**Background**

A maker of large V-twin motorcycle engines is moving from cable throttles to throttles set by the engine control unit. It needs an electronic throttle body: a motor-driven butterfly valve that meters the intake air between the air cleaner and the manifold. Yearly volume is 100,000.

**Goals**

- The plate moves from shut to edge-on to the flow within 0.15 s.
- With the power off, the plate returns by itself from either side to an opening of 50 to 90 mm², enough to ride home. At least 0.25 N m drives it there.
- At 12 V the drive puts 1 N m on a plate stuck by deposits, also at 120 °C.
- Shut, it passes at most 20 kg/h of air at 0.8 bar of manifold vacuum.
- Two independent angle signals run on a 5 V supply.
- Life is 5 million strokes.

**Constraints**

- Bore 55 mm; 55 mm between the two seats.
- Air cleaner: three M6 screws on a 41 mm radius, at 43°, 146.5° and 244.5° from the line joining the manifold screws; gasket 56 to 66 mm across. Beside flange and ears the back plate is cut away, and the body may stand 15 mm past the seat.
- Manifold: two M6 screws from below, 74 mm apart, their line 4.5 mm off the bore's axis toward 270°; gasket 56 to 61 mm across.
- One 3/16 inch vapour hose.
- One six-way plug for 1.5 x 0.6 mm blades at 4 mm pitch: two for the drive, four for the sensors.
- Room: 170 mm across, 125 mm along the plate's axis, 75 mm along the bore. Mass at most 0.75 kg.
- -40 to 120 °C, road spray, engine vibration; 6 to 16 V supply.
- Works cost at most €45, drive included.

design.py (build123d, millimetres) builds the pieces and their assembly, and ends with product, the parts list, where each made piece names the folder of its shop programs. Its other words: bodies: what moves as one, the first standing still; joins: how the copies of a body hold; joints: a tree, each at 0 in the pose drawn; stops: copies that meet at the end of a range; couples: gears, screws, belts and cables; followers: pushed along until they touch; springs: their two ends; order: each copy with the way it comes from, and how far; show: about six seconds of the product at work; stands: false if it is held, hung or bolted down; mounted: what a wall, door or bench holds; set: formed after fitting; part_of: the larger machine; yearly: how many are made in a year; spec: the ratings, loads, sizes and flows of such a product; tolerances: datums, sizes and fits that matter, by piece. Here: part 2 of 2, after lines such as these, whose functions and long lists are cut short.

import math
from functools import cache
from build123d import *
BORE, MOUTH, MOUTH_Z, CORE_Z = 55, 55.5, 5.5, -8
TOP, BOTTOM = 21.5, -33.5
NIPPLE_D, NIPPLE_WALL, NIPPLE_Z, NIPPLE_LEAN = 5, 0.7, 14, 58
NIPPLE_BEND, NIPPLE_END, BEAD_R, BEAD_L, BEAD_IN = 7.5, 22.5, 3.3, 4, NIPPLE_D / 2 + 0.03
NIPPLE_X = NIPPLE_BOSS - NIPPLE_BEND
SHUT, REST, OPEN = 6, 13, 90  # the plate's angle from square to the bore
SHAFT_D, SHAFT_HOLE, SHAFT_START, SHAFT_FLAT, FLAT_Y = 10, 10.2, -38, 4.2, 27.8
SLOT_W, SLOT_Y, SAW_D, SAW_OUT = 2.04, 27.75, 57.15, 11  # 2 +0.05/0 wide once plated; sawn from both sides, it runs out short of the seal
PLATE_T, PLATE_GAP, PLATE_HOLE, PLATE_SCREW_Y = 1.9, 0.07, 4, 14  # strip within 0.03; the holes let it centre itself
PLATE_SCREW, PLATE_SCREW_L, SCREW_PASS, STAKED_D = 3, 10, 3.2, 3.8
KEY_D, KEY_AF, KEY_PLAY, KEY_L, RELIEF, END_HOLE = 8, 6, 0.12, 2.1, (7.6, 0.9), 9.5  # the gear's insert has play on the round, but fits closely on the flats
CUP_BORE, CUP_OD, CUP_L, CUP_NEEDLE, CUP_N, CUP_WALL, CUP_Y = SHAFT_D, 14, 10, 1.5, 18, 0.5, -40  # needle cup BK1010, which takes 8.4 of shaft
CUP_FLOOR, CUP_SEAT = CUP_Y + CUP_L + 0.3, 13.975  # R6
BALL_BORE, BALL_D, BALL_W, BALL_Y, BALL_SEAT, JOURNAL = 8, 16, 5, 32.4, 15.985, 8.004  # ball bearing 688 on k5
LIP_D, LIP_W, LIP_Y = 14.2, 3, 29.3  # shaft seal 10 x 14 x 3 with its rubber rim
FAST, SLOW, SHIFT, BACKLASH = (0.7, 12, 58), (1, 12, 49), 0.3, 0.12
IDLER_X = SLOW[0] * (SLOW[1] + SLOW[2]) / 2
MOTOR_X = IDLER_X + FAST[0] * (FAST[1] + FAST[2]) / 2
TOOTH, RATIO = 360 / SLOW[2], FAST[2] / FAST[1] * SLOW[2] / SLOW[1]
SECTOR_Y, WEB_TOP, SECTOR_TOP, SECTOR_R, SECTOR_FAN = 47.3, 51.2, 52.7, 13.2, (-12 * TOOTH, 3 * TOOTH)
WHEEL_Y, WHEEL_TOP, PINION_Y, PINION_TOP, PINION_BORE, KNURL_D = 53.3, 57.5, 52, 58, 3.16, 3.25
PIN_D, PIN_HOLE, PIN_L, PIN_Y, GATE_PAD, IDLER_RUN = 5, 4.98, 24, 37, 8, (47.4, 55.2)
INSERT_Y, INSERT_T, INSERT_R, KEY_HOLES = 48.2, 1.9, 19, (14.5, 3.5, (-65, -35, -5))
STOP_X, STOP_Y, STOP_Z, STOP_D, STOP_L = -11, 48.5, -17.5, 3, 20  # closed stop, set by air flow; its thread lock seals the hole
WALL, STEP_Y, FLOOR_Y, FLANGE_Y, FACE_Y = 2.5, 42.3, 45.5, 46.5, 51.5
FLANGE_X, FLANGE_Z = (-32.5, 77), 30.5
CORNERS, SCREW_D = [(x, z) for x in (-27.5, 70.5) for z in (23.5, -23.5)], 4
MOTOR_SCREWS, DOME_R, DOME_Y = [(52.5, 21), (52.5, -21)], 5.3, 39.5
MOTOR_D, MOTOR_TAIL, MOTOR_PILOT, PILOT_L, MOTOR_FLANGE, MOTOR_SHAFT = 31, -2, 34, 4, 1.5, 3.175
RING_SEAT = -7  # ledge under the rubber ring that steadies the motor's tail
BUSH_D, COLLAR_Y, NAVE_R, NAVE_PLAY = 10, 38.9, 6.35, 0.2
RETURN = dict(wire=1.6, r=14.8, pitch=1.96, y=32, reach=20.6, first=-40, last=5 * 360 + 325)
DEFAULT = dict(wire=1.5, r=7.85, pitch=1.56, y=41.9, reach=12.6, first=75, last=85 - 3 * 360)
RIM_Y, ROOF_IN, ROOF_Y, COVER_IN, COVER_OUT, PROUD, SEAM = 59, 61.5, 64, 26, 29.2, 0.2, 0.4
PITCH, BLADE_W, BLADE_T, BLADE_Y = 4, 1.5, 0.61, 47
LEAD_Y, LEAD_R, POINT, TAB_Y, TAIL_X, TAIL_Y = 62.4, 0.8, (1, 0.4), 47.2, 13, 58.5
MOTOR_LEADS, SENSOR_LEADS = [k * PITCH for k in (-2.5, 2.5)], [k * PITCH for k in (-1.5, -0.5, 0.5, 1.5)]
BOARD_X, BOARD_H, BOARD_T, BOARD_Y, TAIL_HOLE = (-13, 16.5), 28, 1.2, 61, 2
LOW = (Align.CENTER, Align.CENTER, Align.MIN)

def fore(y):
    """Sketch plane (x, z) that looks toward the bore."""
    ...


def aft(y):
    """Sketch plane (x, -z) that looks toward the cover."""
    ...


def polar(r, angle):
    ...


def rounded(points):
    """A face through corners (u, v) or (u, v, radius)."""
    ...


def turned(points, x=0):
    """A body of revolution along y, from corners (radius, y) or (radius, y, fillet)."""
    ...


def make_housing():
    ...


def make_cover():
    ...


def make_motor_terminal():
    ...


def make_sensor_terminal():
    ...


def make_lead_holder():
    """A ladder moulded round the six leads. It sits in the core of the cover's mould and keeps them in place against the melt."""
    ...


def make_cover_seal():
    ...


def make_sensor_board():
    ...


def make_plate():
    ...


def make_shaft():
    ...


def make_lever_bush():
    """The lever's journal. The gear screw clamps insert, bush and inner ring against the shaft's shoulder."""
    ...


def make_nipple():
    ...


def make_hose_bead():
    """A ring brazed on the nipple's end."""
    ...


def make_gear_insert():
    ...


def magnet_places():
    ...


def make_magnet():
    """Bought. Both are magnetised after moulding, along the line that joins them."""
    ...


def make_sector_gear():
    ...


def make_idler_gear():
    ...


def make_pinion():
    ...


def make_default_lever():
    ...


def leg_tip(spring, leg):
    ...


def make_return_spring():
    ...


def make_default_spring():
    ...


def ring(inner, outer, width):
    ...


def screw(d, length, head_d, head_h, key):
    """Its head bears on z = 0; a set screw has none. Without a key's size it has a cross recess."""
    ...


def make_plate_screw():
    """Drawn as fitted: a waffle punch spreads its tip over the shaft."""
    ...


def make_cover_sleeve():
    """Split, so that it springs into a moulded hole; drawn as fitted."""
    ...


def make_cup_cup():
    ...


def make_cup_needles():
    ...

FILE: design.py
def make_motor():
    r, front = MOTOR_D / 2, FLOOR_Y + MOTOR_FLANGE
    pilot, bearing = MOTOR_PILOT / 2 - 0.02, MOTOR_SHAFT / 2 + 0.02
    with BuildPart() as motor:
        add(turned([(0, MOTOR_TAIL - 6.5), (5, MOTOR_TAIL - 6.5, 0.8), (5, MOTOR_TAIL), (r, MOTOR_TAIL, 1.5), (r, FLOOR_Y - PILOT_L), (pilot, FLOOR_Y - PILOT_L),
                    (pilot, FLOOR_Y), (14, FLOOR_Y), (14, front + 4, 1), (bearing, front + 4), (bearing, 40), (0, 40)]))
        ears = [(x - MOTOR_X, z) for x, z in MOTOR_SCREWS]
        with BuildSketch(fore(front)):
            Circle(r)
            SlotCenterPoint((ears[0][0], 0), ears[0], 8)
            with Locations(ears):
                Circle(2.25, mode=Mode.SUBTRACT)
            Circle(bearing, mode=Mode.SUBTRACT)
        extrude(amount=MOTOR_FLANGE)
        with Locations([(0, TAB_Y - 1.5, z) for z in MOTOR_LEADS]):  # sprung sockets that grip the blades
            Box(BLADE_T - 0.02, 8, 3, align=(Align.CENTER, Align.MIN, Align.CENTER), mode=Mode.SUBTRACT)
        with BuildSketch(fore(front + 4)):  # their funnels
            with Locations([(0, z) for z in MOTOR_LEADS]):
                Rectangle(2.2, 4.4)
        extrude(amount=1, taper=40, mode=Mode.SUBTRACT)
    return motor.part


def make_motor_shaft():
    with BuildPart() as shaft:
        add(turned([(0, 40.2), (MOTOR_SHAFT / 2, 40.2), (MOTOR_SHAFT / 2, PINION_TOP + 0.3, 0.2), (0, PINION_TOP + 0.3)]))
        with BuildSketch(aft(PINION_Y + 0.5)):  # straight knurl under the pinion
            add(rounded([polar(KNURL_D / 2 - k % 2 * 0.15, 10 * k) for k in range(36)]))
        extrude(amount=PINION_TOP - PINION_Y - 1.5)
    return shaft.part


def make_sensor_chip():
    """A flat case with 16 legs; its two dies lie on the shaft's axis."""
    with BuildPart() as chip:
        Box(5, 4.4, 1.1, align=LOW)
        with GridLocations(0.65, 0, 8, 1):
            Box(0.22, 6.4, 0.15, align=LOW)
    return chip.part


def make_gear_pin():
    return turned([(0, PIN_Y), (PIN_D / 2 - 0.2, PIN_Y), (PIN_D / 2, PIN_Y + 0.8), (PIN_D / 2, PIN_Y + PIN_L, 0.4), (0, PIN_Y + PIN_L)])


UP = Pos(0, 0, -BOTTOM)
TILT = UP * Rot(0, -REST, 0)
AT_NIPPLE = UP * Pos(0, 0, NIPPLE_Z) * Rot(NIPPLE_LEAN, 0, 0)
AT_IDLER, AT_MOTOR = UP * Pos(IDLER_X, 0, 0), UP * Pos(MOTOR_X, 0, 0)


def on_axis(y, x=0, z=0):
    """Where a standard part stands whose axis is parallel to the shaft."""
    return UP * Pos(x, 0, z) * aft(y).location


if __name__ == "__main__":
    plate_screw, short_screw, cover_screw = make_plate_screw(), screw(SCREW_D, 8, 7, 4, 3), screw(SCREW_D, 12, 7, 4, 3)
    sleeve = make_cover_sleeve()
    assembly = Compound(children=[
        UP * make_housing(),  # Housing-1
        AT_NIPPLE * make_nipple(),  # Nipple-1
        AT_NIPPLE * Pos(NIPPLE_X, NIPPLE_END - BEAD_L, 0) * make_hose_bead(),  # Hose bead-1
        on_axis(CUP_Y) * make_cup_cup(),  # Needle cup-1
        on_axis(CUP_Y) * make_cup_needles(),  # Needles-1
        on_axis(LIP_Y) * ring(SHAFT_D - 0.2, LIP_D, LIP_W),  # Shaft seal-1
        on_axis(BALL_Y) * ring(10.64, BALL_D, BALL_W),  # Bearing outer ring-1
        on_axis(BALL_Y) * ring(BALL_BORE, 10.6, BALL_W),  # Bearing inner ring-1
        on_axis(BALL_Y + BALL_W) * ring(13.2, BALL_SEAT + 0.1, 0.4),  # Bearing retainer-1
        TILT * make_shaft(),  # Shaft-1
        TILT * make_plate(),  # Plate-1
        *[TILT * Pos(0, y, -SHAFT_FLAT) * Rot(180, 0, 0) * plate_screw for y in (PLATE_SCREW_Y, -PLATE_SCREW_Y)],  # Plate screw, thread lock
        UP * make_lever_bush(),  # Lever bush-1
        UP * make_return_spring(),  # Return spring-1
        UP * make_default_lever(),  # Default lever-1
        UP * make_default_spring(),  # Default spring-1
        UP * make_gear_insert(),  # Gear insert-1
        UP * make_sector_gear(),  # Sector gear-1
        *[UP * place * make_magnet() for place in magnet_places()],  # Magnet
        on_axis(INSERT_Y + INSERT_T) * ring(4.3, 9, 0.8),  # Washer-1
        on_axis(INSERT_Y + INSERT_T + 0.8) * short_screw,  # Gear screw, thread lock-1
        UP * Pos(STOP_X - STOP_L, STOP_Y, STOP_Z) * Rot(0, -90, 0) * screw(STOP_D, STOP_L, 0, 0, 1.5),  # Stop screw, thread lock-1
        AT_IDLER * make_gear_pin(),  # Gear pin-1
        AT_IDLER * make_idler_gear(),  # Idler gear-1
        AT_MOTOR * make_motor(),  # Motor-1
        AT_MOTOR * make_motor_shaft(),  # Motor shaft-1
        AT_MOTOR * make_pinion(),  # Pinion-1
        on_axis(RING_SEAT + 1, MOTOR_X) * Torus(6, 1),  # Motor ring-1
        *[on_axis(FLOOR_Y + MOTOR_FLANGE, *p) * short_screw for p in MOTOR_SCREWS],  # Motor screw, thread lock
        UP * make_cover(),  # Cover-1
        *[UP * Pos(0, 0, z) * make_motor_terminal() for z in MOTOR_LEADS],  # Motor terminal
        *[UP * Pos(0, 0, z) * make_sensor_terminal() for z in SENSOR_LEADS],  # Sensor terminal
        UP * make_lead_holder(),  # Lead holder-1
        UP * fore(BOARD_Y).location * make_sensor_board(),  # Sensor board-1
        UP * fore(BOARD_Y - BOARD_T).location * make_sensor_chip(),  # Sensor chip-1
        UP * make_cover_seal(),  # Cover seal-1
        *[on_axis(FACE_Y, *p) * sleeve for p in CORNERS],  # Cover sleeve
        *[on_axis(RIM_Y, *p) * cover_screw for p in CORNERS],  # Cover screw, thread lock
    ])


def spot(x, y, z):
    return [x, y, z - BOTTOM]


def copies(name, count):
    return [f"{name}-{k + 1}" for k in range(count)]


def hinge(name, body, x, **more):
    return {"name": name, "type": "hinge", "on": "frame", "moves": body, "at": spot(x, SECTOR_Y, 0), "axis": [0, -1, 0], **more}


def put(*names, way=(0, 1, 0), travel=40):
    return {"put": list(names), "from": list(way), "travel": travel}


CLOSE, WIDE = SHUT - REST, OPEN - REST
TERMINALS = copies("Motor terminal", 2) + copies("Sensor terminal", 4)
PLATE_SCREWS, MAGNETS = copies("Plate screw, thread lock", 2), copies("Magnet", 2)
MOTOR = "brushed DC throttle motor 31 x 47 with flange, knurled shaft and blade sockets, 12 V, 7100 rpm, stall 0.17 N m at 12 A, suppressed"
NEEDLES = "closed needle bearing BK1010, 10 x 14 x 10"

product = {
    "name": "Electronic throttle body",
    "yearly": 100000,
    "part_of": "motorcycle engine",
    "pieces": {
        "Housing": {"folder": "housing", "material": "aluminium A380", "finish": "black paint"},  # the machined faces are bare
        "Nipple": {"folder": "nipple", "material": "mild steel S235", "finish": "zinc steel"},
        "Hose bead": {"folder": "hose_bead", "material": "cold-heading steel C10C", "finish": "zinc steel"},
        "Shaft": {"folder": "shaft", "material": "case-hardening steel 16MnCr5", "finish": "#202022 nickel"},  # black nickel
        "Lever bush": {"folder": "lever_bush", "material": "cold-heading steel C10C", "finish": "blackened steel"},
        "Plate": {"folder": "plate", "material": "brass C260", "finish": "brass"},
        "Return spring": {"folder": "return_spring", "material": "spring steel", "finish": "blackened steel"},  # both of patented wire, stress relieved
        "Default spring": {"folder": "default_spring", "material": "spring steel", "finish": "blackened steel"},
        "Default lever": {"folder": "default_lever", "material": "PPS-GF40", "finish": "brown plastic"},
        "Gear insert": {"folder": "gear_insert", "material": "steel S500MC", "finish": "zinc steel"},
        "Sector gear": {"folder": "sector_gear", "material": "PA6-GF30", "finish": "black plastic"},
        "Idler gear": {"folder": "idler_gear", "material": "PPS-GF40", "finish": "#d9cf9f plastic"},
        "Pinion": {"folder": "pinion", "material": "sintered steel", "finish": "steel"},
        "Cover": {"folder": "cover", "material": "PBT-GF30", "finish": "black plastic", "set": True},
        "Motor terminal": {"folder": "motor_terminal", "material": "brass C260", "finish": "gold"},
        "Sensor terminal": {"folder": "sensor_terminal", "material": "brass C260", "finish": "gold"},
        "Lead holder": {"folder": "lead_holder", "material": "PBT-GF30", "finish": "black plastic"},
        "Sensor board": {"folder": "sensor_board", "material": "FR4", "finish": "green plastic"},
        "Cover seal": {"folder": "cover_seal", "material": "silicone", "finish": "blue rubber"},
        "Needle cup": {"bought": NEEDLES, "material": "case-hardened sheet steel", "finish": "bright steel", "grams": 2.37},
        "Needles": {"bought": NEEDLES, "material": "bearing steel 100Cr6 needles in a steel cage", "finish": "bright steel", "grams": 1.94},
        "Bearing outer ring": {"bought": "BEARING 688"},  # greased and sealed on both sides
        "Bearing inner ring": {"bought": "BEARING 688"},
        "Bearing retainer": {"bought": "push-in retaining ring for a 16 bore, 0.4 thick", "material": "spring steel", "finish": "blackened steel", "grams": 0.2},
        "Shaft seal": {"bought": "lip seal 10 x 14 x 3, FKM", "material": "rubber FKM", "finish": "black rubber", "grams": 0.5},
        "Plate screw, thread lock": {"bought": "pan head screw M3 x 10, ISO 7045, class 4.8", "material": "cold-heading steel C10C", "finish": "zinc steel", "grams": 0.9, "set": True,
                                     "threads": [{"male": True, "d": PLATE_SCREW, "pitch": 0.5, "from": [0, 0, 0], "to": [0, 0, -2 * SHAFT_FLAT]}]},
        "Washer": {"bought": "ISO7089 M4"},
        "Gear screw, thread lock": {"bought": "ISO4762 M4x8"},
        "Magnet": {"bought": "block magnet 6 x 5 x 4, samarium cobalt, ground 0/-0.05", "material": "samarium cobalt magnet", "finish": "nickel", "grams": 1},

        "Stop screw, thread lock": {"bought": "ISO4026 M3x20"},
        "Gear pin": {"bought": "hardened dowel pin 5 m6 x 24, steel, ISO 8734", "material": "hardened steel", "finish": "bright steel", "grams": 3.7},
        "Motor": {"bought": MOTOR, "material": "steel", "finish": "zinc steel", "grams": 135},
        "Motor shaft": {"bought": MOTOR, "material": "steel", "finish": "steel", "grams": 1.1},
        "Motor ring": {"bought": "ORING 10x2", "material": "rubber FKM"},
        "Motor screw, thread lock": {"bought": "ISO4762 M4x8"},
        "Sensor chip": {"bought": "two-die Hall angle sensor, 5 V, two analogue outputs, TSSOP-16", "material": "copper leads in epoxy plastic", "finish": "black plastic", "grams": 0.06},
        "Cover sleeve": {"bought": "split compression limiter 6 x 4.5 x 7.5, 6.3 free, spring steel", "material": "spring steel", "finish": "zinc steel", "grams": 0.7},
        "Cover screw, thread lock": {"bought": "ISO4762 M4x12"},
    },
    "bodies": {
        "frame": ["Housing-1"],
        # The needles' cage rolls at under half the shaft's speed
        "valve": ["Shaft-1", "Plate-1", *PLATE_SCREWS, "Bearing inner ring-1", "Needles-1", "Lever bush-1", "Gear insert-1", "Sector gear-1", *MAGNETS, "Washer-1", "Gear screw, thread lock-1"],
        "lever": ["Default lever-1", "Default spring-1"],
        "idler": ["Idler gear-1"],
        "rotor": ["Motor shaft-1", "Pinion-1"],
    },

    "joins": [
        *[[copy, "Housing-1", "press"] for copy in ("Needle cup-1", "Shaft seal-1", "Bearing outer ring-1", "Bearing retainer-1", "Gear pin-1")],
        ["Nipple-1", "Housing-1", "glue"],  # retaining compound, which also seals
        ["Hose bead-1", "Nipple-1", "braze"],
        ["Bearing inner ring-1", "Shaft-1", "press"],
        ["Plate-1", "Shaft-1", "clamp"],  # the screws draw the slot shut
        *[[copy, "Shaft-1", "stake"] for copy in PLATE_SCREWS],
        *[["Sector gear-1", copy, "overmould"] for copy in ("Gear insert-1", *MAGNETS)],
        ["Pinion-1", "Motor shaft-1", "press"],  # on the knurl
        *[["Lead holder-1", copy, "overmould"] for copy in TERMINALS],
        *[["Cover-1", copy, "overmould"] for copy in ("Lead holder-1", *TERMINALS)],
        *[[copy, "Cover-1", "press"] for copy in copies("Cover sleeve", 4)],
        ["Cover-1", "Sensor board-1", "stake"],
        ["Sensor chip-1", "Sensor board-1", "solder"],
        *[[copy, "Sensor board-1", "solder"] for copy in copies("Sensor terminal", 4)],
    ],
    "joints": [
        hinge("motor", "rotor", MOTOR_X, range=[CLOSE * RATIO, WIDE * RATIO]),
        hinge("idler", "idler", IDLER_X),
        hinge("throttle", "valve", 0, range=[CLOSE, WIDE]),
        hinge("lever", "lever", 0, on="valve", range=[0, -CLOSE]),  # it goes with the gear until the default stop holds it back
    ],
    "couples": [
        {"follows": "idler", "drive": "motor", "ratio": -FAST[1] / FAST[2], "between": ["Idler gear-1", "Pinion-1"]},
        {"follows": "throttle", "drive": "idler", "ratio": -SLOW[1] / SLOW[2], "between": ["Sector gear-1", "Idler gear-1"]},
    ],
    "followers": [{"joint": "lever", "between": ["Default lever-1", "Housing-1"], "toward": -1}],
    "stops": [
        {"joint": "throttle", "at": CLOSE, "between": ["Gear insert-1", "Stop screw, thread lock-1"]},
        {"joint": "throttle", "at": WIDE, "between": ["Sector gear-1", "Housing-1"]},
        {"joint": "lever", "at": 0, "between": ["Default lever-1", "Sector gear-1"]},
    ],
    "springs": [
        {"copy": "Return spring-1", "from": ["frame", spot(*leg_tip(RETURN, "first"))], "to": ["lever", spot(*leg_tip(RETURN, "last"))]},
        {"copy": "Default spring-1", "from": ["lever", spot(*leg_tip(DEFAULT, "first"))], "to": ["valve", spot(*leg_tip(DEFAULT, "last"))]},
    ],
    "order": [
        {"put": ["Housing-1"]},
        {"group": "spout", "steps": [{"put": ["Nipple-1"]}, put("Hose bead-1", way=(0, *polar(1, NIPPLE_LEAN)), travel=10)]},
        put("@spout", way=(-1, 0, 0)),
        put("Gear pin-1"),
        put("Shaft-1", travel=100),
        put("Shaft seal-1"),  # over a cone on the gear end, so that neither flats nor shoulder cut its lip
        put("Bearing inner ring-1", "Bearing outer ring-1"),  # on both rings, up to both shoulders, with the shaft backed up through the far boss
        put("Bearing retainer-1"),
        put("Needle cup-1", "Needles-1", way=(0, -1, 0)),
        put("Plate-1", way=(polar(1, REST)[0], 0, polar(1, REST)[1]), travel=60),  # through the slot, with the shaft turned wide open so that it comes along the bore
        put(*PLATE_SCREWS, way=(polar(1, REST - 90)[0], 0, polar(1, REST - 90)[1]), travel=45),
        put("Lever bush-1"),  # greased
        put("Return spring-1"),
        put("Default lever-1"),  # its peg takes the free leg, winds it, and drops behind the default stop; drawn wound
        put("Default spring-1"),
        {"group": "sector", "steps": [{"put": ["Gear insert-1", *MAGNETS]}, put("Sector gear-1")]},
        put("@sector"),  # likewise: turned back from the free leg, it drops behind the lever's lug; its screw draws it home on the flats
        put("Washer-1"),
        put("Gear screw, thread lock-1"),
        put("Stop screw, thread lock-1", way=(-1, 0, 0)),
        put("Motor ring-1", travel=70),
        {"group": "drive", "steps": [{"put": ["Motor-1", "Motor shaft-1"]}, put("Pinion-1")]},
        put("@drive", travel=70),
        put(*copies("Motor screw, thread lock", 2)),
        put("Idler gear-1"),  # its pin and all teeth are greased
        {"group": "lid", "steps": [{"put": TERMINALS}, put("Lead holder-1"), put("Cover-1"), put(*copies("Cover sleeve", 4)),
                                   put("Sensor board-1", way=(0, -1, 0)), put("Sensor chip-1", way=(0, -1, 0)),  # the chip is reflowed on its board beforehand
                                   put("Cover seal-1", way=(0, -1, 0))]},
        put("@lid"),
        put(*copies("Cover screw, thread lock", 4)),
    ],
    "show": [
        {"move": {"motor": CLOSE * RATIO}, "seconds": 0.8},
        {"move": {"motor": WIDE * RATIO}, "seconds": 2.2},
        {"move": {"motor": 25 * RATIO}, "seconds": 1},
        {"move": {"motor": WIDE * RATIO}, "seconds": 1},
        {"move": {"motor": 0}, "seconds": 1},
    ],
    "stands": False,
    "mounted": ["Housing-1"],
    "tolerances": {
        "Shaft": {"general": "ISO 2768-fH", "features": [{"at": [0, CUP_Y + 5, SHAFT_D / 2], "size": "h6", "ra": 0.2}, {"at": [0, BALL_Y + 2, JOURNAL / 2], "size": "js5"},
                                                         *[{"at": [0, INSERT_Y + 1, side * KEY_AF / 2], "place": 0.01} for side in (1, -1)],
                                                         *[{"at": [0, 0, side * SLOT_W / 2], "place": 0.012} for side in (1, -1)],
                                                         *[{"at": [0, side * SLOT_Y, 0], "position": 0.2} for side in (1, -1)],
                                                         *[{"at": [PLATE_SCREW / 2, side * PLATE_SCREW_Y, SHAFT_FLAT - 1], "position": 0.2} for side in (1, -1)]]},
        "Plate": {"features": [{"at": [0, BORE / 2 - PLATE_GAP, 0], "size": "h7", "position": 0.2},
                               *[{"at": [PLATE_HOLE / 2, side * PLATE_SCREW_Y, 0], "position": 0.1} for side in (1, -1)],
                               *[{"at": [0, 0, side * PLATE_T / 2], "place": 0.015} for side in (1, -1)]]},
        "Gear insert": {"datums": [[polar(KEY_AF / 2, REST + 90)[0], INSERT_Y + 1, polar(KEY_AF / 2, REST + 90)[1]]],  # across the flats of the shaft's hole
                        "features": [{"at": [polar(KEY_AF / 2, REST - 90)[0], INSERT_Y + 1, polar(KEY_AF / 2, REST - 90)[1]], "place": 0.02}]},
        "Lever bush": {"datums": [[BUSH_D / 2 - 0.5, BALL_Y + BALL_W, 0]], "features": [{"at": [BUSH_D / 2 - 0.5, INSERT_Y, 0], "place": 0.05}]},
        "Housing": {"general": "ISO 2768-mK", "datums": [[IDLER_X, FACE_Y, FLANGE_Z - 1], [BALL_SEAT / 2, BALL_Y + 2, 0], [IDLER_X + PIN_HOLE / 2, PIN_Y + 4, 0]],
                    "features": [{"at": [BORE / 2, 0, 0], "size": "H7", "position": 0.1, "ra": 0.8}, {"at": [BALL_SEAT / 2, BALL_Y + 2, 0], "size": "JS6"},
                                 {"at": [BALL_SEAT / 2 - 0.3, BALL_Y, 0], "place": 0.05},  # this shoulder sets the shaft's slot to the bore
                                 {"at": [CUP_SEAT / 2, CUP_Y + 5, 0], "size": "JS6", "position": 0.03}, {"at": [CUP_SEAT / 2, LIP_Y + 1, 0], "size": "H8"},
                                 {"at": [SHAFT_HOLE / 2, LIP_Y - 1.2, 0], "size": "H11"},
                                 {"at": [IDLER_X + PIN_HOLE / 2, PIN_Y + 4, 0], "size": "H7", "position": 0.05},
                                 {"at": [MOTOR_X + MOTOR_PILOT / 2, FLOOR_Y - 2, 0], "size": "H8", "position": 0.05}]},
    },
    "spec": {
        "volts": 12,
        "use": "vehicle, engine, outdoor",
        "celsius": [-40, 120],
        "mates": [["Housing-1", "M6"]],
        "work": [{"drive": "motor", "by": "motor", "out": "throttle", "travel": OPEN - SHUT, "newtons": 1490, "rated": 100}],  # to free a stuck plate against the return spring: the motor's stall torque at 120 C
        # The bar is manifold vacuum, the bore is the way beside the open plate, and the shut plate still passes idle air round its edge
        "flows": [{"of": "air", "bar": 0.8, "in": spot(BORE / 4, 0, TOP - 4), "out": spot(BORE / 4, 0, BOTTOM + 4), "open": {"motor": WIDE * RATIO}, "shut": {"motor": CLOSE * RATIO}, "bore": 20}],
    },
}
